We place battery storage at unattended roadside and telecom sites, where grid cuts are common and summers are hot.
We need an outdoor battery cabinet with its own air conditioning, complete with batteries and inverters.

1. Volume: 200 cabinets a year.
2. Store at least 55 kWh. Supply at least 8 kW continuously at 230 V, 50 Hz with the grid down and the cooling running.
3. Take two solar strings, each up to 340 V and 16 A.
4. Work outdoors from -30 to +50 °C in full sun, to IP55, under 0.6 kN/m² of snow. The batteries must stay between 5 and 40 °C.
5. Stay within 1,900 mm wide, 1,200 mm deep and 2,350 mm high over everything that stands out, and within 1,200 kg. A fork truck must move it complete.
6. Fit our concrete pads: four M16 anchors on 1,610 x 700 mm. Site cables rise through the pad: grid and load, 17.7 mm in diameter; solar and alarm, 11.6 mm.
7. Battery modules must fit 19-inch racks to IEC 60297, as our depot has these for testing. Two fitters must be able to exchange one from the front with hand tools: 50 kg at most, and below 60 V DC at its terminals.
8. Doors must open to at least 95° and hold themselves there in a 10 m/s wind. Every door and panel that leads to the inside needs a key.
9. Smoke or water inside, or the site's emergency stop, must shut off the output without anyone present.
10. Works cost: EUR 24,000 complete, with no more than EUR 80,000 of tooling for the whole project.

**Design reasoning**

## Power, heat and wind to design for

The output must hold with the cooling running. Two cooling units of 2.5 A each take 5 A x 230 V = 1.15 kW, so 8 kW at the load means 9.15 kW of inverter. Two 5 kW inverters cover it, and each takes one solar string.

Heat comes from 750 W of electrical losses and an estimated 870 W of sun and wall gain, still to be tested: 1,620 W. Two coolers of 1,000 W leave 23% in hand, but only if they still give this in 50 °C air, net of their inner fans' heat. Their output there must be worked out before release.

A 10 m/s wind on an open door of 788 x 1,712 mm gives about 72 Pa x 1.35 m² = 97 N.

## Two short racks, not one tall one

Sixteen lithium iron phosphate cells of 100 Ah make 51.2 V and 5.12 kWh, and 58.4 V when full. That is below 60 V. Modules in series would allow thinner cables, but two of them already put 117 V across the string, within reach of the fitters' tools.

55 kWh takes eleven modules. At 4U, 177.8 mm each, one column is 1,956 mm high. On a 205 mm plinth it leaves 189 mm under the height limit, too little for a 472 mm inverter. Two racks of six are 1,067 mm high and leave room above them for mounting plates 510 mm high, with an inverter in each bay and the breakers at the left. Twelve modules give 61.4 kWh in two equal banks, one for each inverter.

## Coolers in the doors

Filter fans alone cannot hold 40 °C in 50 °C air. A roof unit would put condensate above live parts. Units on both sides, with hoods 150 mm deep, would make a 1,680 mm body 1,980 mm wide, over the limit. The doors have the room: with their hoods the cabinet is 1,082 mm deep.

Each cooler is a case of 495 x 760 x 180 mm, set through its door. Its inner face stays 113 mm clear of the module fronts. A partition, sealed all round, parts cabinet air from outdoor air. Condensate falls into a welded stainless tray under the evaporator and drains outside. A 500 W heater in each cooler serves the cold end. Opening a door releases a switch that stops that cooler only.

## Doors that carry their coolers

A door with its cooler weighs an estimated 60 kg. Between the outermost hinges, 1,442 mm apart, this pulls with 590 N x 0.38 / 1.44 = 156 N. Four concealed hinges share this and the weight; their maker's load rating is still to be checked against both.

A stay at the sill holds the door open. The wind's 37 N m acts on the stay at a lever of 69 mm: 540 N. The worst section is the thread of the M5 pivot screw: 540 N x 2.75 mm / 6.4 mm³ = 232 MPa, against a yield of 400 MPa for steel 5.8. Preload and the notch under the shoulder come on top. A bush drops into the stay's track and holds the door between 108° and 111°.

A swing handle with a key drives a cam and two rods, so each door locks at three points. The hollow seal is 12 mm high and is squeezed by 3.5 mm, or 29%.

## Modules and their current

The cells stand in two rows between extruded aluminium end plates, held by a steel strap. Their links are aluminium, 24 x 2 mm, welded to the poles: 100 A / 48 mm² = 2.1 A/mm². Aluminium serves the price better than copper, and welding saves the bolts.

Six modules share a bank's 105 A, 17.5 A each. Tinned copper busbars of 25 x 8 mm collect it. At a 9 mm hole, 120 A on a low battery is 120 / 128 = 0.94 A/mm².

Smoke sensor, water sensor and the site's stop contact lie in one 12 V loop, closed to run. Any of them opens it and stops both inverters. A broken wire does the same.

## Folded sheet and few tools

The tooling limit rules out a moulded or pressed shell at 200 a year. The body is folded from galvanised sheet, 1.5 mm in the skins, 2 mm in the floor and front frame and 3 mm in the rear frame, then welded and powder coated. Laser cutting serves plain blanks. Turret punching serves those with tapped collars, louvres or embosses, which saves loose nuts. Folded corners need reliefs.

The plinth's frame is 3 mm mild steel. Its windows, 180 x 110 mm, take the forks once the covers are off. Two ribs carry the roof: 0.6 kN/m² x 0.575 m x (0.812 m)² / 8 = 28 N m, over 3.5 cm³ = 8 MPa, against a tensile strength of at least 270 MPa.

Special tools are few. The main ones serve these pieces:
- Cell links, 31,200 a year, come from a progressive die.
- Heat sinks and cell end plates are sawn from extrusions.
- Fan inlet rings are spun.

Foil-faced foam, 20 mm thick, lines walls, roof, doors and rear panels.

## What is bought

Cells, breakers, compressors, fans, hinges, handles, locks, sensors, terminals, glands and door seals are catalogue goods. Both coolers are alike, and so are both inverters, which doubles each batch.

## Order of assembly

1. Weld and coat plinth and body, seal round the floor, bolt them together, close the plinth and line the walls.
2. Lower racks, busbars and mounting plates through the open top. Fit the roof.
3. Hang the inverters through the door openings, then load the modules.
4. Braze and charge each cooling circuit, slide it into its case and fit the cooler to its door. Hang the doors and connect the stays.
5. Wire, guard the busbars, close the rear panels and test.

## Check against the brief

- **Volume, 200 a year:** the processes are chosen for it; capacity is to be confirmed.
- **Energy:** met, 61.4 kWh nominal against 55 kWh.
- **Output:** by rating (43.5 - 5) A x 230 V = 8.9 kW, against 8 kW. Continuous running in a hot cabinet, with the compressors starting, is to be tested.
- **Solar:** met by rating, 380 V and 18 A a string against 340 V and 16 A.
- **Temperature:** to be tested at both ends. With one cooler out on the hottest day, at most 130 W remains for electrical losses, so output must drop.
- **IP55:** to be tested. The filtered vents low in the doors, which let battery gas be purged, are the places to watch.
- **Snow:** the ribs pass; the 1.5 mm skin between them is to be tested.
- **Size:** met, 1,700 x 1,082 x 2,100 mm against 1,900 x 1,200 x 2,350 mm.
- **Mass:** about 1,000 kg by estimate, perhaps 60 kg more with all wiring; to be weighed.
- **Fork truck:** to be tested complete.
- **Pad and cables:** met, four 18 mm holes on 1,610 x 700 mm and four M32 glands.
- **Modules:** rack fit met, 4U fronts 482.6 mm wide with slots 465.1 mm apart; voltage met, 58.4 V against 60 V. Mass is an estimated 44 kg, to be weighed. Four screws, the cable lugs and the data plugs free one.
- **Door angle:** met, held at 108° or more against 95°.
- **Wind:** not shown yet. The pivot screw's tightening torque must be set so that preload and bending together stay below yield; the rest of the stay and the door's twist are to be tested.
- **Keys:** met at both doors, both rear panels and both plinth covers. Through open hand holes a child could reach in to 230 V and solar cables below the floor. So each of the four has a steel cover on two studs, with its nuts inside the plinth, where only the fork windows lead to them. Slots for lifting bars would be four more ways in, and the forks do that work, so there are none. Screws alone would not guard the fork windows, so two key locks hold each plinth cover as well.
- **Automatic stop:** to be tested for the output, missed for the busbars. These stay live, even with the battery breakers open, as long as the modules are switched on. A short there could burn a fitter or feed a fire, so before release the open loop must also switch off all twelve modules. The exhaust fans that purge battery gas, and the smoke sensor that starts them, then need a supply that lasts through a grid cut. Still to be worked out are the way from the loop to the modules' own switches, and what feeds the 0.4 A x 48 V = 19 W of fans and sensors, and for how long. The model has neither the switch-off nor this supply yet.
- **Cost and tooling:** not costed; quotes must be set against EUR 24,000 and EUR 80,000 before release. Folded sheet, aluminium links, repeated units and catalogue parts serve them.

One more point is open: the plinth is plain steel under its coat, so scratches there will rust first. Its sides, beams and tie must be galvanised before coating, which the model doesn't have yet.

design.py (build123d, millimetres) builds the pieces and their assembly, and ends with product, the parts list, where each made piece names the folder of its shop programs. Its other words: bodies: what moves as one, the first standing still; joins: how the copies of a body hold; joints: a tree, each at 0 in the pose drawn; stops: copies that meet at the end of a range; loops: pins that close a linkage; followers: pushed along until they touch; order: each copy with the way it comes from, and how far; show: about six seconds of the product at work; stands: false if it is held, hung or bolted down; mounted: what a wall, door or bench holds; carries: the load of its use; yearly: how many are made in a year; spec: the ratings, loads, sizes and flows of such a product; drives: what moves each axis; tools: tool points with their payload; harnesses: wires and cables with their ends, holds and runs, cut to length. Part 1 of 7:

FILE: design.py
"""Two-bay outdoor battery cabinet, 61 kWh and 10 kW, with an air conditioner in each door."""

from functools import cache
from math import atan2, copysign, cos, degrees, radians, sin, sqrt, tan

from build123d import *


# Sheet gauges; a bend has an inside radius of one thickness, or PANEL_R on the large outdoor panels and FILM_R in plastic film
THIN, SKIN, PLATE, HEAVY = 1.2, 1.5, 2, 3
PANEL_R, FILM_R, BOARD_T = 3, 1, 1.6
SLIDING_FIT = 0.4  # a side, for two coats and the brake's tolerance
LINING, GASKET, THIN_LINING = 20, 4.5, 5  # foam
EDGING, EDGING_LEG, EDGING_R = 1.5, 4, 10  # wall and reach of the strip round a cable opening, and the opening's corners
GASKET_W, GASKET_GAP, GLAND_GAP = 16, 3, 2  # shoulders or embossed seats stop the screws when a gasket is squeezed by a third
STOP_D, STOP_HOLE, STOP_THREAD = 8, 9.5, 9  # shoulder screws DIN 923 M6
PITCH = {3: 0.5, 4: 0.7, 5: 0.8, 6: 1, 8: 1.25, 12: 1.75, 32: 1.5}  # of the metric threads

# Body: x from the centre post, y from the front face, z from the floor
WIDTH, DEPTH, HEIGHT = 1680, 900, 2100
PLINTH_H, PLINTH_FOOT, PLINTH_FLANGE = 205, 70, 50
PLINTH_SPAN = WIDTH - 2 * PLINTH_FOOT
PLINTH_SCREW_X, PLINTH_SCREW_Z = (-645, -420, 420, 645), 58
PLINTH_DRAIN, PLINTH_DRAIN_PITCH = (70, 6), 165
HAND_COVER, HAND_COVER_STUD = (224, 130), 102  # its studs stand beside the hand hole
PLINTH_LOCK = (532, 137)  # in the outer fork windows, just below their upper edge
ANCHOR_SPAN, HAND_HOLE, HAND_HOLE_SPAN = 700, (180, 110), 660
WALL_TOP = 2030
WALL_H = WALL_TOP - PLINTH_H
WALL_X = WIDTH / 2 - SKIN
RECESS_X, RECESS_D, RECESS_Z = 795, 30, (285, 2005)
MID = sum(RECESS_Z) / 2
REAR_FRAME_W = WIDTH - 10  # it laps inside the walls' returns
OPENING, OPENING_R, OPENING_X = (706, 1646), 35, 387
COLLAR_H, SEAL_W, SEAL_H = 18, 18, 12
FLOOR_Z, FLOOR_Y = 290, (RECESS_D + PLATE, DEPTH - SKIN - HEAVY)
FLOOR_BEAD = 3  # depth of the sealant round the floor
BEAM_W, BEAM_H = 50, FLOOR_Z - PLATE - PLINTH_H
BODY_BOLT_X = WIDTH / 2 - PLINTH_FOOT / 2
TOP_WINDOW_Y = (60, 872)
TOP_TIE_X, TOP_TIE_Y = (-798, -807), 185  # bars between the top frame's tie slots
ROOF = (1700, 960, 65)
ROOF_Z = HEIGHT - ROOF[2]
ROOF_SCREW_Y = (46, 884)
ROOF_SCREWS = [(x, y) for x in (-640, 0, 640) for y in ROOF_SCREW_Y]
ROOF_RIB_X = 300
REAR_X, REAR_OPENING, REAR_PANEL = 405, (690, 1650), (780, 1740)
REAR_SEAL, REAR_RIM, REAR_POST_W, REAR_SEAT, REAR_HOLE = (730, 1700), 18, 26, 14, 7.5
REAR_SCREWS = [(s * REAR_SEAL[0] / 2, z) for s in (-1, 1) for z in (-820, -275, 275, 820)]
REAR_LEDGE, REAR_LIFT, REAR_GRIP = (1200, 8), 10, (600, 26, 20)  # length and lip; lift over the lip; length, reach and legs
REAR_LOCK_Z, REAR_LOCK_X, REAR_LOCK_CUTOUT, REAR_LOCK_FACE = 802, 14, (62, 26), (76, 38, 5)  # the cut-out lies beside the barrel
REAR_CAM, REAR_BARREL, REAR_BARB = (38, 16, 3), 14, 0.8  # reach, width and thickness of the cam
EXHAUST_Z, EXHAUST_FAN = 700, (120, 38, 105)  # above the middle of the rear panel; side, depth, hole pitch
EXHAUST_CUTOUT, EXHAUST_GRILLE, EXHAUST_MAT, EXHAUST_BARB = 124, (148, 14), 20, 0.6  # of the filter fan
LAMP, LAMP_AT, SMOKE_AT = (300, 24, 24), (450, 1984), (550, 1900)  # places (x, z)
CABLE_RAIL, CABLE_RAIL_Z = (1520, 36, 18), 2008
TIE_ROWS, TIE_LANE = (12, 24), 6  # two rows of tie slots in a flange, and a bundle to each side of the second
CABLE_RAIL_TIES = [130 * k - 715 for k in range(12)]
GLAND_T, GLAND_GASKET, LUG_T, SMALL_LUG_T = 4, 3, 1.5, 0.8
GLAND_AT, GLAND_PLATE, GLAND_WINDOW = (-560, 710), (300, 140), (240, 80)
MAINS_D, SMALL_CABLE_D = 17.7, 11.6
SITE_CABLES = {"load": (-90, MAINS_D), "alarm": (-30, SMALL_CABLE_D), "grid": (30, MAINS_D), "solar": (90, SMALL_CABLE_D)}  # x on the gland plate, diameter
GLAND_SEAL, GLAND_SCREW_X = (270, 110), 90  # middle line of the gasket; the screws stand in from its ends, so that the plate stays flat
GLAND_SCREWS = [(s * GLAND_SCREW_X, k * GLAND_SEAL[1] / 2) for s in (-1, 1) for k in (-1, 1)]
SWITCH_X, SWITCH_Z, SWITCH_PLATE, SWITCH_SCREW_X, SWITCH_SCREW_Z = 154, 1911, (72, 88), 26, 18
SWITCH_TOP, SWITCH_STROKE = 28, 6

# Racks, IEC 60297: x from the rack's middle, y from its front face
U, PANEL_W, RACK_OPENING, RACK_HOLES, U_HOLES = 44.45, 482.6, 450, 465.1, (6.35, 22.225, 38.1)
RACK_X, RACK_Y, RACK_W, RACK_D, UPRIGHT_D = 365, 152, 522, 448, 50
RACK_Z, LEVELS, LEVEL = 345, 6, 4 * U
RACK_IN = RACK_W / 2 - HEAVY
SEAT_T, SEAT_D, SEAT_GUIDE, SEAT_H, SEAT_RIM = 2.5, RACK_D - 14, 16, 40, 60  # of the shelf under each module
SEAT_SLOT_Z, SEAT_TIE_Y = 30, 120
RACK_BOLT_X, RACK_BOLT_Y = 230, 191
RACK_MID = RACK_Y + RACK_D / 2
BEAM_Y = (RACK_MID - RACK_BOLT_Y, RACK_MID + RACK_BOLT_Y, 840)
TIE_Z, TIE_H, TIE_SLOT_Z, TIE_SLOT_PITCH = 1438, 48, 10, 100
SHELF_Z, SHELF, SHELF_X, AIR_SLOT_Y = 1500, (790, 472, 35), 397, 170
FEED_X, FEED_PITCH = RACK_W / 2 + 26, 12  # where the battery feeds pass the shelf
BUS_X, BUS_Y, BUS, BUS_PITCH, INSULATOR_H = 266, 530, (156, 25, 8), 32, 40
BUS_FEET, BUS_LUGS, BUS_HOLE = (-2 * BUS_PITCH, 2 * BUS_PITCH), (-BUS_PITCH, 0, BUS_PITCH), 9
BUS_TOP = SHELF_Z + INSULATOR_H + BUS[2]
INSULATOR_D, INSULATOR_GRIP = 32, (12, 28)
GUARD, GUARD_BACK, GUARD_FORK, GUARD_BARB = (190, 56, 42), 26, 10, 0.5  # length, roof and height; from the bar's middle
SPRING_WASHER = (18, 2)  # DIN 6796, captive on the M8 bolts
TAP, TAP_FOOT, TAP_WIRE = (20, 44, 18), 3, (36, 9)  # fused tap: width, reach and height; its terminal ahead of and above the bar
EARTH_BAR_AT, EARTH_BAR, EARTH_BAR_SCREW = (RACK_X, 580), (220, 20, 5), 100
EARTH_WAYS, EARTH_WAY_Z = [18 * k - 81 for k in range(10)], 10
LANE_Y, LANE_PITCH, REAR_TIE_Z = 338, 16, SHELF_Z - 20  # cables lie on the bridges between the shelf's slots
BUS_LANE, BUS_TIE_X = (BUS_Y - LANE_Y) / LANE_PITCH, 350  # the bridge in line with the busbars
RISER_X, TRUNK_X = {"earth": 35, "supply": 430, "tap": 723}, (80, 200, 330, 500, 670)  # ties on a shelf's rear flange, across it and along it
MAIN_EARTH_Z = 1600  # stud on the rear frame
MOUNT_Y, MOUNT_H, MOUNT_FLANGE = 275, 510, 40
MOUNT_SCREW_X, MOUNT_SCREW_Y, MOUNT_TIE_Z = (-340, 340), MOUNT_Y + MOUNT_FLANGE / 2, (1770, 1910)
HANGER = (900, 32, ROOF_Z - SHELF_Z - MOUNT_H)  # steadies the heads of the mounting plates
LACING_X, LACING_Y, LACING_Z, LACING_H, LACING_FOOT = (-690, -350), 392, 1680, 30, 20  # the bar behind the breaker panel
LACING_TONGUE, LACING_TONGUE_Z, TONGUE_TIE = (54, 32), 1654, 12  # width and reach; the underside that a bank's cables are tied to; from the tip
DROP_X = {"grid": (-478, -450), "output": (-572, -556), "solar": (-616, -478), "minus": (-389, -389), "plus": (-373, -373), "earth": (-632,), "supply": (-424,)}  # of the cables on that bar
LOOM_X, LOOM_Z, MOUNT_BRIDGE = 30, 1888, (28, 6, 5)  # the auxiliary loom crosses the shelf, climbs the right plate on bridges, and turns to the smoke detector
LOOM_TIE_X, LOOM_TIE_Y, LOOM_TIE_Z = (90, 220, 350), (580, 380), (1580, 1710, 1840)
MOUNT_SLOT_X, MOUNT_SLOT_Z, MOUNT_SLOT = (747, 764), (1648, 1905), (168, 7)
SPARE_HOLE_X, SPARE_HOLE_Z = (475, 655), 1563  # in the right mounting plate

# Breaker panel, on IEC 60715 rails 35 x 7.5
PANEL_X, PANEL_Z, PANEL_COVER, PANEL_POST = -557, 1763, (340, 404), 65
ROW_Z, POLE, ROW_POLES, NOSE = (1721, 1899), 17.8, 18, 45
HEAVY_POLE, HEAVY_MOUTH = 1.5 * POLE, 19  # of the battery breakers
SOLAR_SLOTS, BATTERY_SLOTS = (2, 6.5), (5.25, 7.75)  # in the lower row; the battery breakers stand apart, so that neither heats the other
DIN_DEPTH, DIN_FOOT, DIN_L, DIN_SCREW_X = 7.5, 5.5, 326, 125
BREAKER_H, BREAKER_SHOULDER, BREAKER_D, BREAKER_MOUTH = 85, 49.5, 73.5, 30
WIRING_Z, WIRING_SLOT = (1632, 1810), (DIN_L, 56)  # below each row
COMB, COMB_FORK, COMB_LEVEL = (8, 12), (12, 6, 11, 1.5), 42  # section; width, slot, length and thickness of a fork; from a breaker's back
PANEL_SCREWS = [(x, z) for x in (-155, 155) for z in (-170, 191)]
CORD_HOLE = (682, MOUNT_Y - DIN_DEPTH + DIN_FOOT - BREAKER_MOUTH)

# Auxiliary rail, across the back of the left rack and above the gland plate
RACK_BACK, AUXILIARY_Z = RACK_Y + RACK_D, RACK_Z + 21 * U + U_HOLES[1]
AUXILIARY_BACK = RACK_BACK + DIN_DEPTH - DIN_FOOT
AUXILIARY_X = {"Field terminals": -566, "Auxiliary supply": -RISER_X["supply"], "Diode module": -375}
BLOCK, BLOCK_WAYS, BLOCK_PITCH, BLOCK_MOUTH = (42, 56, 44), 6, 5.2, 20  # of terminals and diodes; their mouths from the back

# Inverter: x from its middle, y from its back, z from its lower edge
INVERTER_X, INVERTER_Z, INVERTER = 214, 1523, (334, 472, 124)
INVERTER_R, INVERTER_SEAM, INVERTER_EAVE, FASCIA_W, FASCIA_T = 22, 95, 16, 108, 1
FASCIA_X = (INVERTER[0] - FASCIA_W) / 2
LCD, LCD_Z, KEY_Z, KEY_PITCH = (68, 38), 167, 124, 19
INVERTER_SCREW_Z = (58, 130, 430)
INVERTER_HOOKS, INVERTER_BOLT, INVERTER_EARTH = [(-130, 440), (130, 440)], (22, 44), (46, 44)  # all reached from the front
KEYHOLE, KEYHOLE_DROP, HOOK_SHOULDER = (14, 8.5), 10, 2  # eye and slot
ENTRY_X, ENTRY_Y, ENTRY_Z, ENTRY_SLOT, ENTRY_WINDOW = -7, -28, SHELF_Z + 22, (276, 24), (276, 38)  # the cables' way through plate and chassis
TIE_BAR, TIE_BAR_Y = (270, 28, 14), MOUNT_Y + 24  # behind that slot
POWER_BOARD, POWER_BOARD_Z, POWER_BOARD_LIFT = (300, 360), 240, 7.5
POWER_BOARD_SCREWS, POWER_BOARD_SEAT = [*[(x, z) for x in (-140, 140) for z in (-170, 170)], (-16, -170), (-10, 66)], 8
POWER_BOARD_RESTS, POWER_BOARD_EARTH = [(0, 158), (30, -27), (-105, -150)], (140, -170)  # behind plugs and studs; the screw that earths the board
SINK, SINK_X, SINK_Z, SINK_SCREW, SINK_THREAD = (66, 240, 100), 85, 50, 113, 8
SINK_SPINE, SINK_FOOT, SINK_FIN, SINK_FINS, SINK_PITCH, SINK_LIP = 12, (6, 5), 1.5, 12, 5.5, (14, 29)
SINK_FINS_X, SINK_HEAD_THREAD, DUCT_T, DUCT_REACH = -11, 12, 0.5, 18  # middle of the fins from the spine; the duct runs on to the fan
SINK_BRIDGE, SINK_BRIDGE_SCREW_Y = (60, 26), -96  # width and legs
SINK_BRIDGE_Y = -POWER_BOARD_LIFT - BOARD_T - SINK[2] - DUCT_T
TRANSISTOR_T, TRANSISTORS, TRANSISTOR_PITCH, THERMAL_PAD, CLIP_T = 5, 12, 18, (220, 24, 0.5), 0.8  # TO-247
INVERTER_FAN, INVERTER_FAN_Y, FAN_PLUG_X = (80, 25, 71.5), -76, 20
INVERTER_FAN_X = [s * SINK_X + SINK_FINS_X for s in (-1, 1)]
INVERTER_FAN_SCREWS = [(x + k * INVERTER_FAN[2] / 2, INVERTER_FAN_Y - k * INVERTER_FAN[2] / 2) for x in INVERTER_FAN_X for k in (-1, 1)]
INVERTER_LABEL_AT = (-53, 193)
TRANSFORMER_AT, CARD, CARD_AT = (-10, 122), (60, 100), (30, 30)  # on the power board
TRANSFORMER_LEADS, TRANSFORMER_HOLE = [*[(-22, y) for y in (17, 11, 5, -5, -11, -17)], (22, 5), (22, -5)], 3
CHOKES, CHOKE_LEADS, CHOKE_HOLE = {"output": ((40, -112), 1), "solar": ((113, -108), -1)}, (11, 31.5), 3.6  # place, and the side of the leads
CHOKE_SCREWS, CHOKE_SCREW_L, CHOKE_SCREW_HOLE, CHOKE_WASHER = [at for at, _ in CHOKES.values()], 50, 4.3, (50, 3)
RJ45_PEG, RJ45_PEGS, RJ45_PITCH, SOCKET_Y = 3.25, 12.7, 15.75, -43.5  # the sockets' pegs on their boards
LINK_SOCKET, BANK_SOCKET, STOP_PLUG = (-63.5, -175.5), (-109, -175.5), (-79, -168)  # on the power board
BATTERY_STUDS, BATTERY_STUD_H = [(-88, -150), (-122, -150)], 14
INVERTER_TERMINALS, INVERTER_TERMINAL_Z = {"grid": -31, "output": -1, "solar": 114}, -168
ENTRIES = {"minus": -128, "plus": -94, "stop": -78, "earth": 98, **INVERTER_TERMINALS}  # x of the cables on the tie bar
E_CORE, E_LEG, E_WINDOW = (65, 32.5, 27), 20, (45, 22.5)  # E65 ferrite
TOROID, TOROID_BUILD = (57, 26, 30), 5

# Battery module: x from its middle, y from its front face, z from the lower U line
FRONT_T, FRONT_H, EAR_Z = 2.5, 177, (38.1, 139.7)
MODULE_W, MODULE_Z, TRAY_BACK = 446, (3.5, 173.5), 436
TRAY_W = MODULE_W - 2 * (THIN + SLIDING_FIT)
TRAY_IN, TRAY_FLOOR = TRAY_W / 2 - THIN, MODULE_Z[0] + THIN
CELL, CELL_POLES, POLE_D, POLE_H = (50, 160, 116), 97, 16, 2.6
CELL_PAD = (1.1, 154, 110)  # silicone foam of 1.5, as the strap squeezes it
CELL_PITCH = CELL[0] + CELL_PAD[0]
ROW_CELLS, ROW_PITCH, STACK_Y, LINER_T = 8, 162, 268, 0.5
CELL_Z = TRAY_FLOOR + LINER_T
LINK_Z, LINK_W, LINK_T, LINK_CORNER = CELL_Z + CELL[2] + POLE_H, 24, 2, 2
LINER_W, LINER_D = ROW_CELLS * CELL_PITCH + 2 * LINER_T, ROW_PITCH + CELL[1] + 2 * LINER_T
END_PLATE, END_WALL, END_CHAMBERS, END_HEAD = (14, 166), 3, 4, (9, 18)  # thickness and height of plate and head
END_EYE, END_EYE_Z = 8, END_PLATE[1] - END_HEAD[1] / 2  # for the hooks that lower the stack into its tray
STRAP, STRAP_GROOVE, STRAP_JOINT = (32, 0.8), (34, 1), (100, 2.4)  # the joint's lap, and how far it stands out with its interlocks
MINUS_TAB_Y, MINUS_TIE_Y, MINUS_WELD_Y = 84, 92, 122  # its tip, and where the cable is tied and welded
BULKHEAD_Y, BULKHEAD_Z = STACK_Y - LINER_D / 2 - 1.5, (10.5, 115)
LID_SKIRT, LID_SCREW_Z = 20, 162
LID_PEG, LID_PEG_Y, LID_SLOT, LID_SLIDE = (5, 1.5), (40, 200, 400), 7, 10  # the lid drops over the pegs and slides forward
BMS, BMS_Y, BMS_LIFT = (300, 94), 51, 4
BMS_Z = BULKHEAD_Z[0] + SKIN + BMS_LIFT
BMS_SCREWS, BMS_RESTS, BMS_SEAT = [(-141, 28), (-62, -26), (141, 0)], [(-139, -34), (2, -30), (2, 14), (120, 36)], 8
BMS_STUDS = [(18, -28), (128, 20)]  # for the cables from the cells and to the minus terminal
SENSE_PLUG_X, SENSE_PLUG_Y = {"J3": -114, "J4": -80}, -3  # of their first pins
SENSE_PLUGS = {"J3": ["T_LEFT", "GND", *[f"CELL{n}" for n in range(16, 8, -1)]], "J4": [*[f"CELL{n}" for n in range(8, -1, -1)], "T_RIGHT", "GND"]}
TERMINAL_X, TERMINAL_Z, TERMINAL, TERMINAL_SCREW = (-133, 125), 144, (80, 36, 4), 34
TERMINAL_NECK, TERMINAL_BACK, TERMINAL_SEAT, TERMINAL_STUD, TERMINAL_STUD_L = 22, 14, 14, 11, 13
TERMINAL_STUDS = [(s * TERMINAL_STUD, -TERMINAL_SEAT, 0) for s in (-1, 1)]
HANDLE_X, HANDLE_PITCH, HANDLE_REACH = 203, 120, 25
BUTTON_AT, ADDRESS_X, SOCKET_X = (-127, 30), -87, -36
SOCKET, ADDRESS = (34, 14), (18, 10)
BUTTON_D, BUTTON_BODY, BUTTON_Y = 10, (12, 12), 11
LED_D, LED_H, LED_Y, LED_PITCH = 3, 10, 8, 6  # right-angle charge lamps, three to each side of the address switch
LED_X = [ADDRESS_X + s * 22 + k * LED_PITCH for s in (-1, 1) for k in (-1, 0, 1)]
MODULE_LABEL_AT, SMALL_LABEL, LARGE_LABEL, LABEL_T = (-54, 139), (74, 48), (104, 68), 0.3

# Door: x from the hinge edge, y from the outer face, z from mid height
DOOR = (788, 1712, 25)
DOOR_OPEN, DOOR_ANGLE = 113, {"left": 111, "right": 108}
HINGE_X, HINGE_IN, HINGE_Y = 780, 11, 8
HINGE_Z, HINGE_H, HINGE_LUG, HINGE_SCREW = (-721, -312, 312, 721), 80, 20, (19, 30)
STILE_X, STILE_W, STILE_L, STIFF_Y = (89, 683), 38, 1600, 22
FIELD_X, FIELD_W = sum(STILE_X) / 2, STILE_X[1] - STILE_X[0] - STILE_W
END_RAIL_W, CROSS_RAIL_W, CROSS_RAIL_Z = 46, 30, -332
END_RAIL_Z = (STILE_L - END_RAIL_W) / 2
STILE_HOLE_PITCH, DOOR_EARTH_Z, DOOR_LABEL_AT = 327, -775, (124, 772)
BODY_EARTH = (770, 600)
FRAME_TIE, DOOR_TIE_Z, TIE_MOUNT = (-765, 1400), 250, (20, 5)  # where the cooler cords are held
VENT_AT, VENT, VENT_HOLES, VENT_SCREW = (410, -672), (318, 112), (21, 7), 149
VENT_GAP = 24  # in the lining, toward the hinges: a finger lifts the cover off there
LOCK_X, LOCK, LOCK_CUTOUT, LOCK_Z = 722, (32, 170), (25, 150), -67
LOCK_SCREW_Z, LOCK_TURN, LOCK_ANGLE = (-26, -100), 90, 55
LEVER_L, LEVER_Y, LEVER_LIFT = 146, -14, 30
CAM_Y, CAM_T, CAM_REACH, CRANK_R, SPINDLE = 32.2, 5, 44, 24, 8
CAM_W, CAM_RAMP, CAM_RAMP_ANGLE = 18, 21, 18
ROD, ROD_CORNER, ROD_EYE = 10, 1, 7.1
ROLLER_Z, ROLLER_D, ROLLER_W, ROLLER_BORE, ROLLER_CHAMFER = 800, 22, 11.5, 7.2, 1
ROD_Y = RECESS_D + PLATE + ROLLER_D / 2 + 0.2
CRANK_ANGLE = radians(1.5 * LOCK_TURN - LOCK_ANGLE)
CRANK_PIN = (CRANK_R * sin(CRANK_ANGLE), CRANK_R * cos(CRANK_ANGLE))
ROD_L = round(ROLLER_Z + CRANK_R * cos(radians(LOCK_TURN / 2)))
ROD_ENDS = (-8, ROD_L + 7)
STUD_FLANGE = (16, 1)
GUIDE_Y, GUIDE_Z, GUIDE, GUIDE_STUD = SKIN + STUD_FLANGE[1], 762, (38, 40), 11
ROD_LEAN = degrees(atan2(CRANK_PIN[0], GUIDE_Z + CRANK_PIN[1]))
STAY_PIVOT, STAY_Z, STAY_L, STAY_W, STAY_T, STAY_PLAY = (660, 55), 337, 245, 20, 5, 0.25
STAY_BRACKET_W, STAY_BEND_R, STAY_SHOULDER, STAY_PIN = 56, 6, 6, (7, 12)
BUSH_COLLAR, BUSH_FLANGE, BUSH_BORE = (12, PLATE), (19, 6), 7.2  # diameter and height of each step
BUSH_H, TRACK_GAP = BUSH_COLLAR[1] + BUSH_FLANGE[1], 1
BUSH_LIFT = STAY_PIN[1] - TRACK_GAP - BUSH_H
TRACK_X, TRACK_Y, TRACK_SCREW_X = (146, 420), 38, (236, 400)
TRACK_Z = STAY_Z + STAY_T + TRACK_GAP
TRACK_SCREW_Z = 17  # above the track's underside

# Cooler: x to the right and z up from the middle of its inner face, y outward from it
COOLER, COOLER_Y, COOLER_Z = (495, 760, 180), 36, 135
COOLER_IN = (COOLER[0] / 2 - THIN, COOLER[1] / 2 - THIN)
COOLER_FIT = [half - SLIDING_FIT for half in COOLER_IN]  # of partition and cover
COOLER_WINDOW_W, COOLER_WINDOW_Z = COOLER[0] - 40, (-144, 360)  # behind the face, and above the outdoor air's room
COOLER_FLANGE, COOLER_CUTOUT, HOOD, HOOD_LIP = (546, 808), (504, 772), (555, 820, 150), 24
HOOD_SLOT, HOOD_PITCH = (136, 9), (148, 17)
GUARD_SLOT, GUARD_PITCH = (40, 4), (44, 7)  # before the outer fan: ISO 13857 asks 2 behind a slot of 4
FLANGE_Y = COOLER_Y - SKIN - GASKET_GAP - PLATE
FLANGE_BOLTS = [(x, z) for x in (-200, 0, 200) for z in (-395, 395)]
SPARE_SLOTS, SPARE_SLOT = [(x, FLANGE_BOLTS[1][1]) for x in (-138, 138)], (12, 7)  # in the flange, for doors with another pattern
HOOD_BOLTS = [(x, z) for x in (-262, 262) for z in (-170, 170)]
FACE_SCREWS = [(x, z) for x in (-235, 235) for z in (350, 157, -36, -229)] + [(-215, -367), (0, -367), (215, -367), (0, 367)]
COVER_SCREW_Y, COVER_SCREW_Z, PARTITION_SCREW_Z = 171, (-250, 250), (0, 300)
GRILLE_PITCH, GRILLE_HOLE, SUPPLY_HOLES, INTAKE_ROWS = 13.4, 11, (28, 12), (4, 6, 8, 10, 10, 10, 10, 8, 6, 4)
INNER_FAN, OUTER_FAN = (-93, 255), (-120, -272)
FAN_D, FAN_H, FAN_CIRCLE, RING_H, RING_BORE, RING_R = 190, 69, 58, 18, 124, 10
RING_D, RING_T = 168, 1
RING_PLUGS, PLUG_D = 158, 4  # circle and holes of the plug welds that hold the inner ring
CARRIER, CARRIER_CIRCLE, CARRIER_ANGLE = (236, 84), 216, -45  # of the inner fan
PARTITION_Y, PARTITION_Z, PARTITION_FLANGE = THIN + RING_H + FAN_H - 2, -165, 16
BRACKET_Y = COOLER[2] - THIN - RING_H - FAN_H + 2
DISPLAY_AT, DISPLAY = (139, 282), (88, 37)
FUSE_AT, FUSE_D = (181, 215), 25
ALARM_AT, ALARM_SOCKET, ALARM_PITCH = (115, 159), (54, 12), 6.35
MAINS_AT, MAINS_SOCKET, MAINS_PITCH = (172, 159), (42, 14), 12.7
CONTROLLER_AT, CONTROLLER, CONTROLLER_LIFT = (136.5, 220), (176, 180), 14
CONTROLLER_EARTH = (48, -78)  # on the board
CONTROLLER_SCREWS = [(x, z) for x in (55, 218) for z in (138, 285)]
COOLER_LABELS = {"Grey data plate": [(137, 97, 0), (-160, -221, 90)], "White data plate": [(126, -203, 0)], "Grey rating plate": [(111, -263, 0)]}  # (x, z, angle)
FIN_T, FIN_D, FINNED_L, EVAPORATOR_FINS, CONDENSER_FINS = 0.2, 44, 375, 126, 151
PACK_L = FINNED_L + FIN_T
TUBE_D, TUBE_WALL, TUBE_PITCH, TUBE_END, PIPE_SOCKET = 8, 0.75, 25, 196, 7
HAIRPIN_LEG, RETURN_LEG, LINE_R, SUCTION_R = 2 * TUBE_END - 2, PIPE_SOCKET + 6, 14, 15
OUTLET_STUB = 16  # brings the suction joint out to where the torch reaches round it
LINE_D, SUCTION_D, CAPILLARY_D, PIPE_WALL, PIPE_X = 6.35, 9.52, 2.5, 0.7, 230
CAPILLARY_BORE = 1.1
EVAPORATOR_AT, EVAPORATOR_TUBES, CONDENSER_AT, CONDENSER_TUBES = (33, -60), 6, (155, 200), 12  # (y, z)
COMPRESSOR_AT, MOUNT_CIRCLE, BUFFER_H = (95, 98), 128, 15
COMPRESSOR_Z = BUFFER_H - COOLER_IN[1]
DISCHARGE_PORT, SUCTION_PORT = (0, 14, 175), (80, 14, 160)  # on the compressor
DRIER_X, DRIER_Z, DRIER_L, DRIER_STUB = -10, -30, 90, (28, 20)  # the stub's place along the drier, and its reach
PRESSURE_SWITCH, PRESSURE_TAIL = (18, 28), 30
PIPE_NOTCH_X, PIPE_NOTCH_Z, SUCTION_Z = 216, (-138, -44), -60
DRAIN_AT, DRAIN_D, DRAIN_WALL, DRIP_TRAY = (-226, 55), 12, 1, (480, 76, 22)
DRAIN_Z = (2 - COOLER_IN[1], PARTITION_Z + 2 * THIN)
BEAD, DAB, COIL_SEAL = 8, (14, 10), (14, 10)  # sealant round the partition and over a screw; width and thickness of the foam round the evaporator
SEAL_GRIP = 0.7  # a hole in the foam, as a share of what passes through it
LEAD_D, LEAD_Z = 6.4, (-85, -100)  # where the leads of compressor and outer fan pass the partition
TIE_BRIDGE, PARTITION_TIES = (22, 5, 3.5), {"fan near": (24, INNER_FAN[1]), "fan far": (140, 290), "heater": (110, 70)}
BRACKET_TIES, TIE_SLOT, TIE_SLOTS = {"fan": (56, 0), "capacitor": (50, 36)}, (6, 3), 10  # from the outer fan's axis
LEAD_RAIL_X, LEAD_RAIL_Y, LEAD_RAIL_H, LEAD_RAIL_TIES = (-50, 150), 42, 16, (-30, 30, 130)  # under the partition's shelf
CORD_TIE = (205, 85)
CAPACITOR_AT, CAPACITOR, CAPACITOR_CAP = (-45, -340), (35, 60), (38, 14)  # (x from the fan bracket's middle, z)
HEATER_AT, HEATER, HEATER_SCREW = (-60, 70), (180, 30, 60), 84  # (x, z) on the partition
AIR_PROBE_AT, AIR_PROBE_L, PIPE_PROBE_Z, PIPE_PROBE_L, PROBE_D = (58, 330), 25, -29, 16, 5
COOLER_EARTH = (160, 50)  # (x, z) on the partition

X, Y, Z = Vector(1, 0, 0), Vector(0, 1, 0), Vector(0, 0, 1)
CUT = Mode.SUBTRACT
STANDING = (Align.CENTER, Align.CENTER, Align.MIN)
ORIGIN = [(0, 0, 0)]


# Features that many pieces share. All but the sketches work on the part that is being built.


def about(size, middle=0):
    return middle - size / 2, middle + size / 2


def on(point, way):
    """A place at the point, with its z axis along the way."""
    return Location(Plane(Vector(point), z_dir=way))


def ring_of(count, circle, start=0):
    angles = [radians(start + 360 * k / count) for k in range(count)]
    return [(circle / 2 * cos(a), circle / 2 * sin(a)) for a in angles]


def block(x, y, z, mode=Mode.ADD):
    """A box from three spans."""
    with Locations((sum(x) / 2, sum(y) / 2, sum(z) / 2)):
        Box(abs(x[1] - x[0]), abs(y[1] - y[0]), abs(z[1] - z[0]), mode=mode)


def bosses(points, way, d, length, mode=Mode.ADD):
    with Locations(*[on(p, way) for p in points]):
        Cylinder(d / 2, length, align=STANDING, mode=mode)


def holes(points, way, d, depth):
    bosses(points, way, d, depth, CUT)


def collars(points, way, d, t):
    """Drawn and tapped collars. The points lie on the face that the screw enters."""
    length = t + min(t, 0.4 * d, 1.5)
    bosses(points, way, d + t, length)
    holes(points, way, d, length)


def embosses(points, way, d, high, t):
    """Round embosses with 45 degree flanks, d across at the top. The points lie on the face that they rise from."""
    for sunk, mode in ((0, Mode.ADD), (t, CUT)):
        with Locations(*[on(Vector(p) - way * sunk, way) for p in points]):
            Cone(d / 2 + high, d / 2, high, align=STANDING, mode=mode)


def pegs(points, way, d, high, t):
    """Plain drawn collars. The points lie on the face that they rise from."""
    bosses(points, way, d + t, high)
    holes([Vector(p) - way * t for p in points], way, d, t + high)


@cache
def bridge_form(long, wide, high):
    with BuildPart() as form:
        run(outline((-long / 2, 0), (long / 2, 0), (long / 2 - high, high), (high - long / 2, high)), "y", about(wide))
    return form.part


def tie_bridges(points, out, size, t, turn=0):
    """Lanced bridges in an upright sheet, level unless turned. The points lie on the face that they rise from."""
    (long, wide, high), ramps = size, t * tan(radians(45 / 2))
    for sunk, longer, mode in ((0, ramps, Mode.ADD), (t, -ramps, CUT)):
        with Locations(*[upright(Vector(p) - out * sunk, out).location * Rot(0, 0, turn) for p in points]):
            add(bridge_form(long + longer, wide, high), mode=mode)


def run(section, axis, span, mode=Mode.ADD):
    """Extrudes a sketch over a span of "x" (drawn in y, z), "y" (in x, z) or "z" (in x, y)."""
    plane = {"x": Plane.YZ.offset(span[0]), "y": Plane.XZ.offset(-span[1]), "z": Plane.XY.offset(span[0])}[axis]
    extrude(plane * section, amount=span[1] - span[0], dir=plane.z_dir, mode=mode)


def folded(line, t, r=None):
    """The section of a folded sheet. The metal lies to the left of the line."""
    line, r = [Vector(p) for p in line], r or t
    ways = [(b - a).normalized() for a, b in zip(line, line[1:])]
    turns = list(zip([ways[0], *ways], [*ways, ways[-1]]))
    far = [p + Z.cross(a + b) * (t / (1 + a.dot(b))) for p, (a, b) in zip(line, turns)]
    with BuildSketch() as section:
        Polygon(*line, *reversed(far), align=None)
        for p, q, (a, b) in list(zip(line, far, turns))[1:-1]:
            inside, outside = (q, p) if a.cross(b).Z > 0 else (p, q)
            fillet(section.vertices().sort_by_distance(inside)[0], r)
            fillet(section.vertices().sort_by_distance(outside)[0], r + t)
    return section.sketch


def channel(width, legs, t):
    return folded([(-width / 2, legs), (-width / 2, 0), (width / 2, 0), (width / 2, legs)], t)


def pan_fold(across, along, t, r, walls, ends, lip=0):
    """One half of a pan: its floor, with the walls at -x and +x. Ends: the walls that these meet at -y and +y."""
    half, (first, second) = across / 2, walls
    line = [(-half, first)] * bool(first) + [(-half, 0), (half, 0)] + [(half, second)] * bool(second)
    if lip:
        line = [(lip - half, first), *line, (half - lip, second)]
    span = [out * (along / 2 - (t + r) * bool(end)) for out, end in zip((-1, 1), ends)]
    ears = [out * (along / 2 - (t + 0.2) * bool(end)) for out, end in zip((-1, 1), ends)]
    relief = r + 2 * t
    with BuildPart() as fold:
        run(folded(line, t, r), "y", span)
        for side, high in zip((-1, 1), walls):
            if high:
                block((side * half, side * (half - t)), ears, (relief, high - relief * bool(lip)))
    return fold.part


def pan(plane, length, width, t, walls, r=None, lip=0):
    """A folded pan with closed, relieved corners and its outer face on the plane.

    Walls: their heights at -x, +x, -y and +y, 0 for none. The first two may end in a lip.
    """
    # On roof cap, cooler chassis and condensate tray the corners are welded shut; they are drawn as folded
    add(plane * pan_fold(length, width, t, r or t, walls[:2], walls[2:], lip))
    add(plane * Rot(0, 0, 90) * pan_fold(width, length, t, r or t, walls[2:], walls[1::-1]))


def upright(point, way):
    """An upright plane that faces along the way, with its y axis up."""
    return Plane(point, x_dir=Z.cross(way), z_dir=way)


def windows(points, width, height, r=0):
    with BuildSketch() as field:
        with Locations(*points):
            RectangleRounded(width, height, r) if r else Rectangle(width, height)
    return field.sketch


def perforated(blank, points, width, height):
    """The sketch with a field of rectangular holes."""
    corners = [(-width / 2, -height / 2), (-width / 2, height / 2), (width / 2, height / 2), (width / 2, -height / 2)]
    field = [Wire.make_polygon([(x + a, y + b) for a, b in corners]) for x, y in points]
    return Face(blank.face().outer_wire(), [*blank.face().inner_wires(), *field])


def grid(middle, pitch, count):
    return [(middle[0] + (i - (count[0] - 1) / 2) * pitch[0], middle[1] + (j - (count[1] - 1) / 2) * pitch[1]) for i in range(count[0]) for j in range(count[1])]


def slots(points, length, width, angle=0):
    with BuildSketch() as field:
        with Locations(*points):
            SlotOverall(length, width, rotation=angle)
    return field.sketch


def outline(*points):
    with BuildSketch() as shape:
        Polygon(*points, align=None)
    return shape.sketch


def turned(*profile, mode=Mode.ADD):
    """Revolves a profile of (radius, z) about z."""
    revolve(Plane.XZ * outline(*profile), Axis.Z, mode=mode)


@cache
def louvre_form(length=80, width=14, high=6):
    with BuildPart() as form:
        run(outline((-width / 2, 0), (width / 2, 0), (-width / 2, high)), "x", about(length))
        run(outline((-length / 2, 0), (length / 2, 0), (length / 2 - high, high), (high - length / 2, high)), "y", about(width), Mode.INTERSECT)
    return form.part


def louvres(points, out, t):
    """Pressed louvres that open downward. The points lie on the outer face."""
    for sunk, mode in ((0, Mode.ADD), (t, CUT)):
        with Locations(*[Plane(Vector(p) - out * sunk, x_dir=Z.cross(out), z_dir=out).location for p in points]):
            add(louvre_form(), mode=mode)


def bent_line(points, r):
    with BuildLine() as path:
        FilletPolyline(*points, radius=r)
    return path.wire()


def tube_section(d, wall):
    with BuildSketch() as section:
        Circle(d / 2)
        if wall:
            Circle(d / 2 - wall, mode=CUT)
    return section.sketch


def pipe(points, d, wall, r):
    """A tube through the points, bent at radius r; a rod if it has no wall."""
    start = Plane(points[0], z_dir=Vector(points[1]) - Vector(points[0]))
    sweep(start * tube_section(d, wall), bent_line(points, r))


# Plinth


def make_plinth_side():
    """Its web is on x = 0, its middle at y = 0."""
    studs = [(0, a, PLINTH_H / 2) for y in about(HAND_HOLE_SPAN) for a in about(2 * HAND_COVER_STUD, y)]
    with BuildPart() as side:
        pan(upright((0, 0, PLINTH_H / 2), X), DEPTH, PLINTH_H, HEAVY, [PLINTH_FOOT] * 4)
        holes(studs, X, 6, HEAVY)  # for the hand holes' covers
        run(windows([(y, PLINTH_H / 2) for y in about(HAND_HOLE_SPAN)], *HAND_HOLE, 20), "x", (0, HEAVY), CUT)  # a wrench reaches anchors and body bolts
        holes([(PLINTH_FOOT / 2, y, 0) for y in about(ANCHOR_SPAN)], Z, 18, HEAVY)  # M16 anchors
        holes([(PLINTH_FOOT / 2, s * (y - DEPTH / 2), PLINTH_H) for y in BEAM_Y[::2] for s in (-1, 1)], -Z, 14, HEAVY)
    return side.part


def make_plinth_beam():
    with BuildPart() as beam:
        run(folded([(PLINTH_FLANGE, PLINTH_H), (0, PLINTH_H), (0, 0), (PLINTH_FLANGE, 0)], HEAVY), "x", about(PLINTH_SPAN))
        run(windows([(x, 105) for x in (-532, -210, 210, 532)], 180, 110, 10), "y", (0, HEAVY), CUT)  # for forks and cables
        holes([(x, 0, PLINTH_SCREW_Z) for x in PLINTH_SCREW_X], Y, 6, HEAVY)
    return beam.part


def make_plinth_tie():
    with BuildPart() as tie:
        half = PLINTH_FLANGE / 2
        run(folded([(half, PLINTH_H), (-half, PLINTH_H), (-half, 0), (half, 0)], HEAVY), "y", about(DEPTH - 2 * (PLATE + PLINTH_FLANGE)))
    return tie.part


def make_plinth_cover():
    with BuildPart() as cover:
        with BuildSketch(Plane.XZ):
            Rectangle(PLINTH_SPAN - 3, PLINTH_H - 2, align=(Align.CENTER, Align.MIN))
            with GridLocations(PLINTH_DRAIN_PITCH, 0, 5, 1):
                Rectangle(PLINTH_DRAIN[0], 2 * PLINTH_DRAIN[1], mode=CUT)
            with Locations(*[(x, PLINTH_SCREW_Z) for x in PLINTH_SCREW_X]):
                Circle(3.5, mode=CUT)
            with Locations(*[(x - REAR_LOCK_X, PLINTH_LOCK[1]) for x in about(2 * PLINTH_LOCK[0])]):
                Rectangle(*REAR_LOCK_CUTOUT, mode=CUT)
        extrude(amount=PLATE)
    return cover.part


def make_hand_hole_cover():
    """Its inner face is on x = 0, and takes two weld studs."""
    with BuildPart() as cover:
        run(windows([(0, 0)], *HAND_COVER, 20), "x", (-PLATE, 0))
    return cover.part


# Body


def make_side_wall():
    post = WIDTH / 2 - RECESS_X
    with BuildPart() as wall:
        run(folded([(30, DEPTH), (0, DEPTH), (0, 0), (post, 0), (post, RECESS_D)], SKIN, PANEL_R), "z", about(WALL_H))
    return wall.part


def make_front_frame():
    """The face of the door recess, about the middle of the openings. It runs from wall to wall, and shuts off the hollow corner posts."""
    hinge_screws = [(s * (HINGE_X - HINGE_SCREW[0]), z + k * HINGE_SCREW[1]) for s in (-1, 1) for z in HINGE_Z for k in (-1, 1)]
    with BuildPart() as frame:
        with BuildSketch(Plane.XZ):
            with Locations((0, PLINTH_H + WALL_H / 2 - MID)):
                Rectangle(2 * WALL_X, WALL_H)
            with GridLocations(2 * OPENING_X, 0, 2, 1):
                RectangleRounded(*OPENING, OPENING_R, mode=CUT)
            with Locations(*hinge_screws):
                Circle(3.5, mode=CUT)
        extrude(amount=-PLATE)
    return frame.part


def make_rear_frame():
    with BuildPart() as frame:
        with BuildSketch(Plane.XZ):
            with Locations((0, PLINTH_H + WALL_H / 2 - MID)):
                Rectangle(REAR_FRAME_W, WALL_H)
            with GridLocations(2 * REAR_X, 0, 2, 1):
                RectangleRounded(*REAR_OPENING, 10, mode=CUT)
        extrude(amount=HEAVY)
        holes([(s * REAR_X + x, 0, z) for s in (-1, 1) for x, z in REAR_SCREWS], -Y, 6, HEAVY)  # tapped M6
    return frame.part


def make_rear_post():
    """Stiffens the rear frame between the panels. Its back is on y = 0."""
    with BuildPart() as post:
        run(channel(REAR_POST_W, GASKET_GAP + REAR_RIM, PLATE), "z", about(REAR_SEAL[1]))
    return post.part


def make_top_frame():
    with BuildPart() as frame:
        block(about(WIDTH), (0, DEPTH), (0, PLATE))
        run(windows([(0, sum(TOP_WINDOW_Y) / 2)], 2 * RECESS_X + 2, TOP_WINDOW_Y[1] - TOP_WINDOW_Y[0], 2), "z", (0, PLATE), CUT)
        holes([(x, y, 0) for x, y in ROOF_SCREWS], Z, STOP_HOLE, PLATE)
        run(slots([(x - 4, TOP_TIE_Y) for x in TOP_TIE_X], 24, 4, 90), "z", (0, PLATE), CUT)  # for cable ties
    return frame.part


def gasket_ring(middle, width, height, screws, hole):
    """A band along the line of the screws, narrow enough for them to squeeze it evenly."""
    with BuildSketch() as ring:
        with Locations(middle):
            RectangleRounded(width + GASKET_W, height + GASKET_W, GASKET + GASKET_W)
            RectangleRounded(width - GASKET_W, height - GASKET_W, GASKET, mode=CUT)
        with Locations(*screws):
            Circle(hole / 2 + 6)
            Circle(hole / 2, mode=CUT)
    return ring.sketch


def make_roof_gasket():
    front, rear = ROOF_SCREW_Y
    with BuildPart() as gasket:
        run(gasket_ring((0, (front + rear) / 2), WIDTH - 2 * GASKET_W, rear - front, ROOF_SCREWS, STOP_D), "z", (0, GASKET))
    return gasket.part


def make_sill():
    high = RECESS_Z[0] - PLINTH_H
    with BuildPart() as sill:
        pan(upright((0, 0, high / 2), Y), 2 * RECESS_X, high, SKIN, [RECESS_D] * 4)
    return sill.part


def make_head_rail():
    high = WALL_TOP - RECESS_Z[1]
    with BuildPart() as rail:
        pan(upright((0, 0, high / 2), Y), 2 * RECESS_X, high, SKIN, (RECESS_D, RECESS_D, RECESS_D, 0))
    return rail.part


def make_seal_collar():
    """Half of the raised flange round an opening."""
    x, z = OPENING[0] / 2 + SKIN, OPENING[1] / 2 + SKIN
    with BuildPart() as collar:
        run(folded([(-x, 0), (-x, -z), (x, -z), (x, 0)], SKIN, OPENING_R), "y", (-COLLAR_H, 0))
    return collar.part


def make_door_seal():
    """A bulb on a channel that grips the collar, whose edge is at y = 0."""
    width, height, r, half = OPENING[0] + SKIN, OPENING[1] + SKIN, OPENING_R + SKIN / 2, SEAL_W / 2
    with BuildPart() as seal:
        with BuildSketch(Plane.XY.shift_origin((width / 2, 0, 0))):
            Polygon((-half, -2), (-half, -9), (-4, -2 - SEAL_H), (4, -2 - SEAL_H), (half, -9), (half, -2), (4, 0), (4, 11), (-4, 11), (-4, 0), align=None)
            Rectangle(SKIN - 0.3, 11, align=(Align.CENTER, Align.MIN), mode=CUT)
        sweep(path=(Plane.XZ * windows([(0, 0)], width, height, r)).wire())
    return seal.part


def make_floor():
    """Its upper face is on z = 0."""
    rack_bolts = [(s * RACK_X + k * RACK_BOLT_X, y, 0) for s in (-1, 1) for k in (-1, 1) for y in BEAM_Y[:2]]
    with BuildPart() as floor:
        pan(Plane((0, sum(FLOOR_Y) / 2, 0), x_dir=X, z_dir=-Z), 2 * WALL_X, FLOOR_Y[1] - FLOOR_Y[0], PLATE, [25] * 4, PANEL_R)
        holes(rack_bolts, -Z, 11, PLATE)
        run(windows([GLAND_AT], *GLAND_WINDOW, 10), "z", (-PLATE, 0), CUT)
        collars([Vector(GLAND_AT) + p for p in GLAND_SCREWS], -Z, 6, PLATE)
        collars([(0, GLAND_AT[1], 0)], -Z, 4, PLATE)  # for the water sensor
    return floor.part


def make_floor_sealant():
    """Fills the groove between the floor's bends and the walls, and plugs the four corners. Its top is on z = 0."""
    bend, middle, deep = PLATE + PANEL_R, sum(FLOOR_Y) / 2, FLOOR_Y[1] - FLOOR_Y[0]
    with BuildPart() as bead:
        block(about(2 * WALL_X), (FLOOR_Y[0], DEPTH - SKIN), (-FLOOR_BEAD, 0))
        fillet(bead.edges().filter_by(Axis.Z).group_by(Axis.Y)[-1], PANEL_R)
        block(about(REAR_FRAME_W), (FLOOR_Y[1], DEPTH), (-FLOOR_BEAD, 0), CUT)
        run(windows([(0, -2 * bend)], 2 * WALL_X, 4 * bend, bend), "y", about(deep - 2 * bend, middle), CUT)
        run(windows([(middle, -2 * bend)], deep, 4 * bend, bend), "x", about(2 * (WALL_X - bend)), CUT)
    return bead.part


def make_floor_beam():
    half = BEAM_W / 2
    with BuildPart() as beam:
        run(folded([(half, BEAM_H), (-half, BEAM_H), (-half, 0), (half, 0)], HEAVY), "x", about(2 * (WALL_X - 2 * PLATE)))
        holes([(s * BODY_BOLT_X, 0, 0) for s in (-1, 1)], Z, 14, HEAVY)
        collars([(s * RACK_X + k * RACK_BOLT_X, 0, BEAM_H) for s in (-1, 1) for k in (-1, 1)], -Z, 8, HEAVY)
    return beam.part


def flat(width, height, t):
    """A plain cut of foam or film, standing on z = 0."""
    with BuildPart() as cut:
        Box(width, height, t, align=STANDING)
    return cut.part


def make_wall_lining():
    return flat(TOP_WINDOW_Y[1] - TOP_WINDOW_Y[0] - 4, WALL_TOP - FLOOR_Z - 2, LINING)


def make_ceiling_lining():
    with BuildPart() as lining:
        with BuildSketch():
            Rectangle(2 * RECESS_X - 4, TOP_WINDOW_Y[1] - TOP_WINDOW_Y[0] - 4)
            with Locations((0, MOUNT_SCREW_Y + (HANGER[1] - sum(TOP_WINDOW_Y)) / 2)):
                Rectangle(HANGER[0] + 2, 2 * HANGER[1] + 2, mode=CUT)
        extrude(amount=LINING)
    return lining.part


def make_roof_cap():
    with BuildPart() as cap:
        pan(Plane((0, 0, ROOF[2]), x_dir=X, z_dir=-Z), *ROOF[:2], SKIN, [ROOF[2]] * 4, PANEL_R)
    return cap.part


def make_ceiling():
    with BuildPart() as ceiling:
        pan(Plane.XY, ROOF[0] - 2 * SKIN, ROOF[1] - 2 * SKIN, SKIN, [20] * 4, PANEL_R)
        collars([(x, y - DEPTH / 2, 0) for x, y in ROOF_SCREWS], Z, 6, SKIN)
    return ceiling.part

def make_roof_rib():
    high = ROOF[2] - 2 * SKIN
    with BuildPart() as rib:
        run(folded([(15, high), (-15, high), (-15, 0), (15, 0)], SKIN), "y", about(DEPTH))
    return rib.part


def make_plate_hanger():
    """Welded under the ceiling; each mounting plate is screwed up against its lower flange."""
    long, wide, high = HANGER
    with BuildPart() as hanger:
        run(folded([(-wide / 2, 0), (wide / 2, 0), (wide / 2, high - PLATE), (1.5 * wide, high - PLATE)], PLATE), "x", about(long))
        collars([(x, 0, 0) for x in about(2 * SHELF_X)], Z, 6, PLATE)
    return hanger.part


def make_rear_panel():
    """Its inner face is on y = 0. The folded rim keeps it flat on its gasket, and drains at the corners."""
    with BuildPart() as panel:
        pan(upright((0, 0, 0), Y), *REAR_PANEL, PLATE, [REAR_RIM] * 4, PANEL_R)
        embosses([(x, 0, z) for x, z in REAR_SCREWS], -Y, REAR_SEAT, GASKET_GAP, PLATE)  # left bare, they earth the panel
        holes([(x, 0, z) for x, z in REAR_SCREWS], -Y, REAR_HOLE, GASKET_GAP)
        run(windows([(0, EXHAUST_Z)], EXHAUST_CUTOUT, EXHAUST_CUTOUT), "y", (0, PLATE), CUT)
        run(windows([(REAR_LOCK_X, REAR_LOCK_Z)], *REAR_LOCK_CUTOUT), "y", (0, PLATE), CUT)
    return panel.part


def make_rear_grip():
    """A rail for both hands, open downward. It lies on the panel at y = 0."""
    long, reach, leg = REAR_GRIP
    with BuildPart() as grip:
        run(folded([(0, leg), (0, 0), (reach, 0), (reach, -leg)], PLATE), "x", about(long))
    return grip.part


def make_rear_ledge():
    """Both rear panels stand in it on z = 0, and the bend of its lip keeps their lower edges on the gaskets."""
    (long, lip), wide = REAR_LEDGE, GASKET_GAP + REAR_RIM + 2 * PLATE
    with BuildPart() as ledge:
        run(folded([(0, lip), (0, -PLATE), (wide, -PLATE), (wide, lip)], PLATE), "x", about(long))
    return ledge.part


def make_rear_lock():
    """The barrel is on y, the panel's inner face on y = 0. Its two catches are freed only from inside."""
    (wide, high), (*face, proud), deep = REAR_LOCK_CUTOUT, REAR_LOCK_FACE, 18
    half, hook = wide / 2 - 0.2, wide / 2 + REAR_BARB
    catch = [(half - 5, 0), (half - 5, -deep), (half, -deep), (half, -8), (hook, -1), (hook, 0), (half, 0), (half, 1), (half - 1.5, 1), (half - 1.5, 2 - deep), (half - 3, 2 - deep), (half - 3, 0)]
    with BuildPart() as housing:
        run(windows([(REAR_LOCK_X, 0)], *face, 8), "y", (PLATE, PLATE + proud))
        block(about(2 * half, REAR_LOCK_X), (0, PLATE), about(high - 0.4))
        run(windows([(x, 0) for x in about(2 * half, REAR_LOCK_X)], 6, high - 4), "y", (0, PLATE), CUT)
        for turn in (0, 180):
            run(Pos(REAR_LOCK_X, 0) * Rot(0, turn, 0) * outline(*catch), "z", about(high - 6))
        holes(ORIGIN, Y, REAR_BARREL + 0.1, PLATE + proud)
    return housing.part


def make_rear_lock_cam():
    (reach, wide, t), back, front = REAR_CAM, -GASKET_GAP - HEAVY - 0.2, PLATE + REAR_LOCK_FACE[2]
    with BuildPart() as cam:
        bosses([(0, back, 0)], Y, REAR_BARREL, front - back)
        run(slots([((reach - wide / 2) / 2, 0)], reach + wide / 2, wide), "y", (back - t, back))
        block(about(8), (0, front), about(2), CUT)
    return cam.part


def make_rear_gasket():
    with BuildPart() as gasket:
        run(gasket_ring((0, 0), *REAR_SEAL, REAR_SCREWS, REAR_SEAT + 2 * GASKET_GAP), "y", (-GASKET, 0))
    return gasket.part


def make_rear_lining():
    """Short enough to be lifted with the panel, and notched round fan and lock."""
    with BuildPart() as lining:
        with BuildSketch(Plane.XZ):
            with Locations((0, -REAR_LIFT / 2)):
                RectangleRounded(REAR_OPENING[0] - 4, REAR_OPENING[1] - 4 - REAR_LIFT, 10)
            with Locations((0, EXHAUST_Z + EXHAUST_CUTOUT / 2)):
                Rectangle(EXHAUST_CUTOUT + 4, 2 * EXHAUST_CUTOUT + 4, mode=CUT)
        extrude(amount=LINING)
    return lining.part


def make_gland_plate():
    with BuildPart() as plate:
        with BuildSketch():
            RectangleRounded(*GLAND_PLATE, 8)
            with Locations(*GLAND_SCREWS):
                Circle(STOP_HOLE / 2, mode=CUT)
            with Locations(*[(x, 0) for x, _ in SITE_CABLES.values()]):
                Circle(16, mode=CUT)  # tapped M32 x 1.5, IEC 60423
        extrude(amount=GLAND_T)
    return plate.part


def make_gland_gasket():
    with BuildPart() as gasket:
        with BuildSketch():
            RectangleRounded(*[side + GASKET_W for side in GLAND_SEAL], 10 + GASKET_W)
            RectangleRounded(*[side - GASKET_W for side in GLAND_SEAL], 10, mode=CUT)
            with Locations(*GLAND_SCREWS):
                Circle(STOP_D / 2, mode=CUT)
        extrude(amount=GLAND_GASKET)
    return gasket.part


def make_cable_rail():
    """Carries the wires of the door switches and lamps behind the head of the frame; its heel is on x."""
    long, wide, high = CABLE_RAIL
    with BuildPart() as rail:
        run(folded([(0, high), (0, 0), (wide, 0)], SKIN), "x", about(long))
        run(slots([(x, y) for x in CABLE_RAIL_TIES for y in TIE_ROWS], 24, 4), "z", (0, SKIN), CUT)
        holes([(x, y - FLOOR_Y[0] + 2, 0) for x, y in ROOF_SCREWS[::2]], Z, 18, SKIN)  # way to the roof screws
    return rail.part


def make_switch_plate():
    """Hangs behind the head of the opening; the switch's plunger is at the origin."""
    with BuildPart() as plate:
        with BuildSketch(Plane.XZ):
            with Locations((0, SWITCH_PLATE[1] / 2 - 12)):
                RectangleRounded(*SWITCH_PLATE, 4)
            Rectangle(32, 12, mode=CUT)
            with Locations(*[(s * SWITCH_SCREW_X, SWITCH_SCREW_Z) for s in (-1, 1)]):
                Circle(2.25, mode=CUT)
        extrude(amount=-PLATE)
    return plate.part


def make_stay_bracket():
    """An arch with the stay's pivot on z. Both legs are welded to the floor and the front frame, and take its pull edgewise."""
    half, high, deep = STAY_BRACKET_W / 2, STAY_Z - STAY_PLAY - FLOOR_Z, 2 * (STAY_PIVOT[1] - FLOOR_Y[0])
    with BuildPart() as bracket:
        run(folded([(half, 0), (half, high), (-half, high), (-half, 0)], STAY_T, STAY_BEND_R), "y", about(deep))
        holes([(0, 0, high)], -Z, 5, STAY_T)  # tapped M5
    return bracket.part
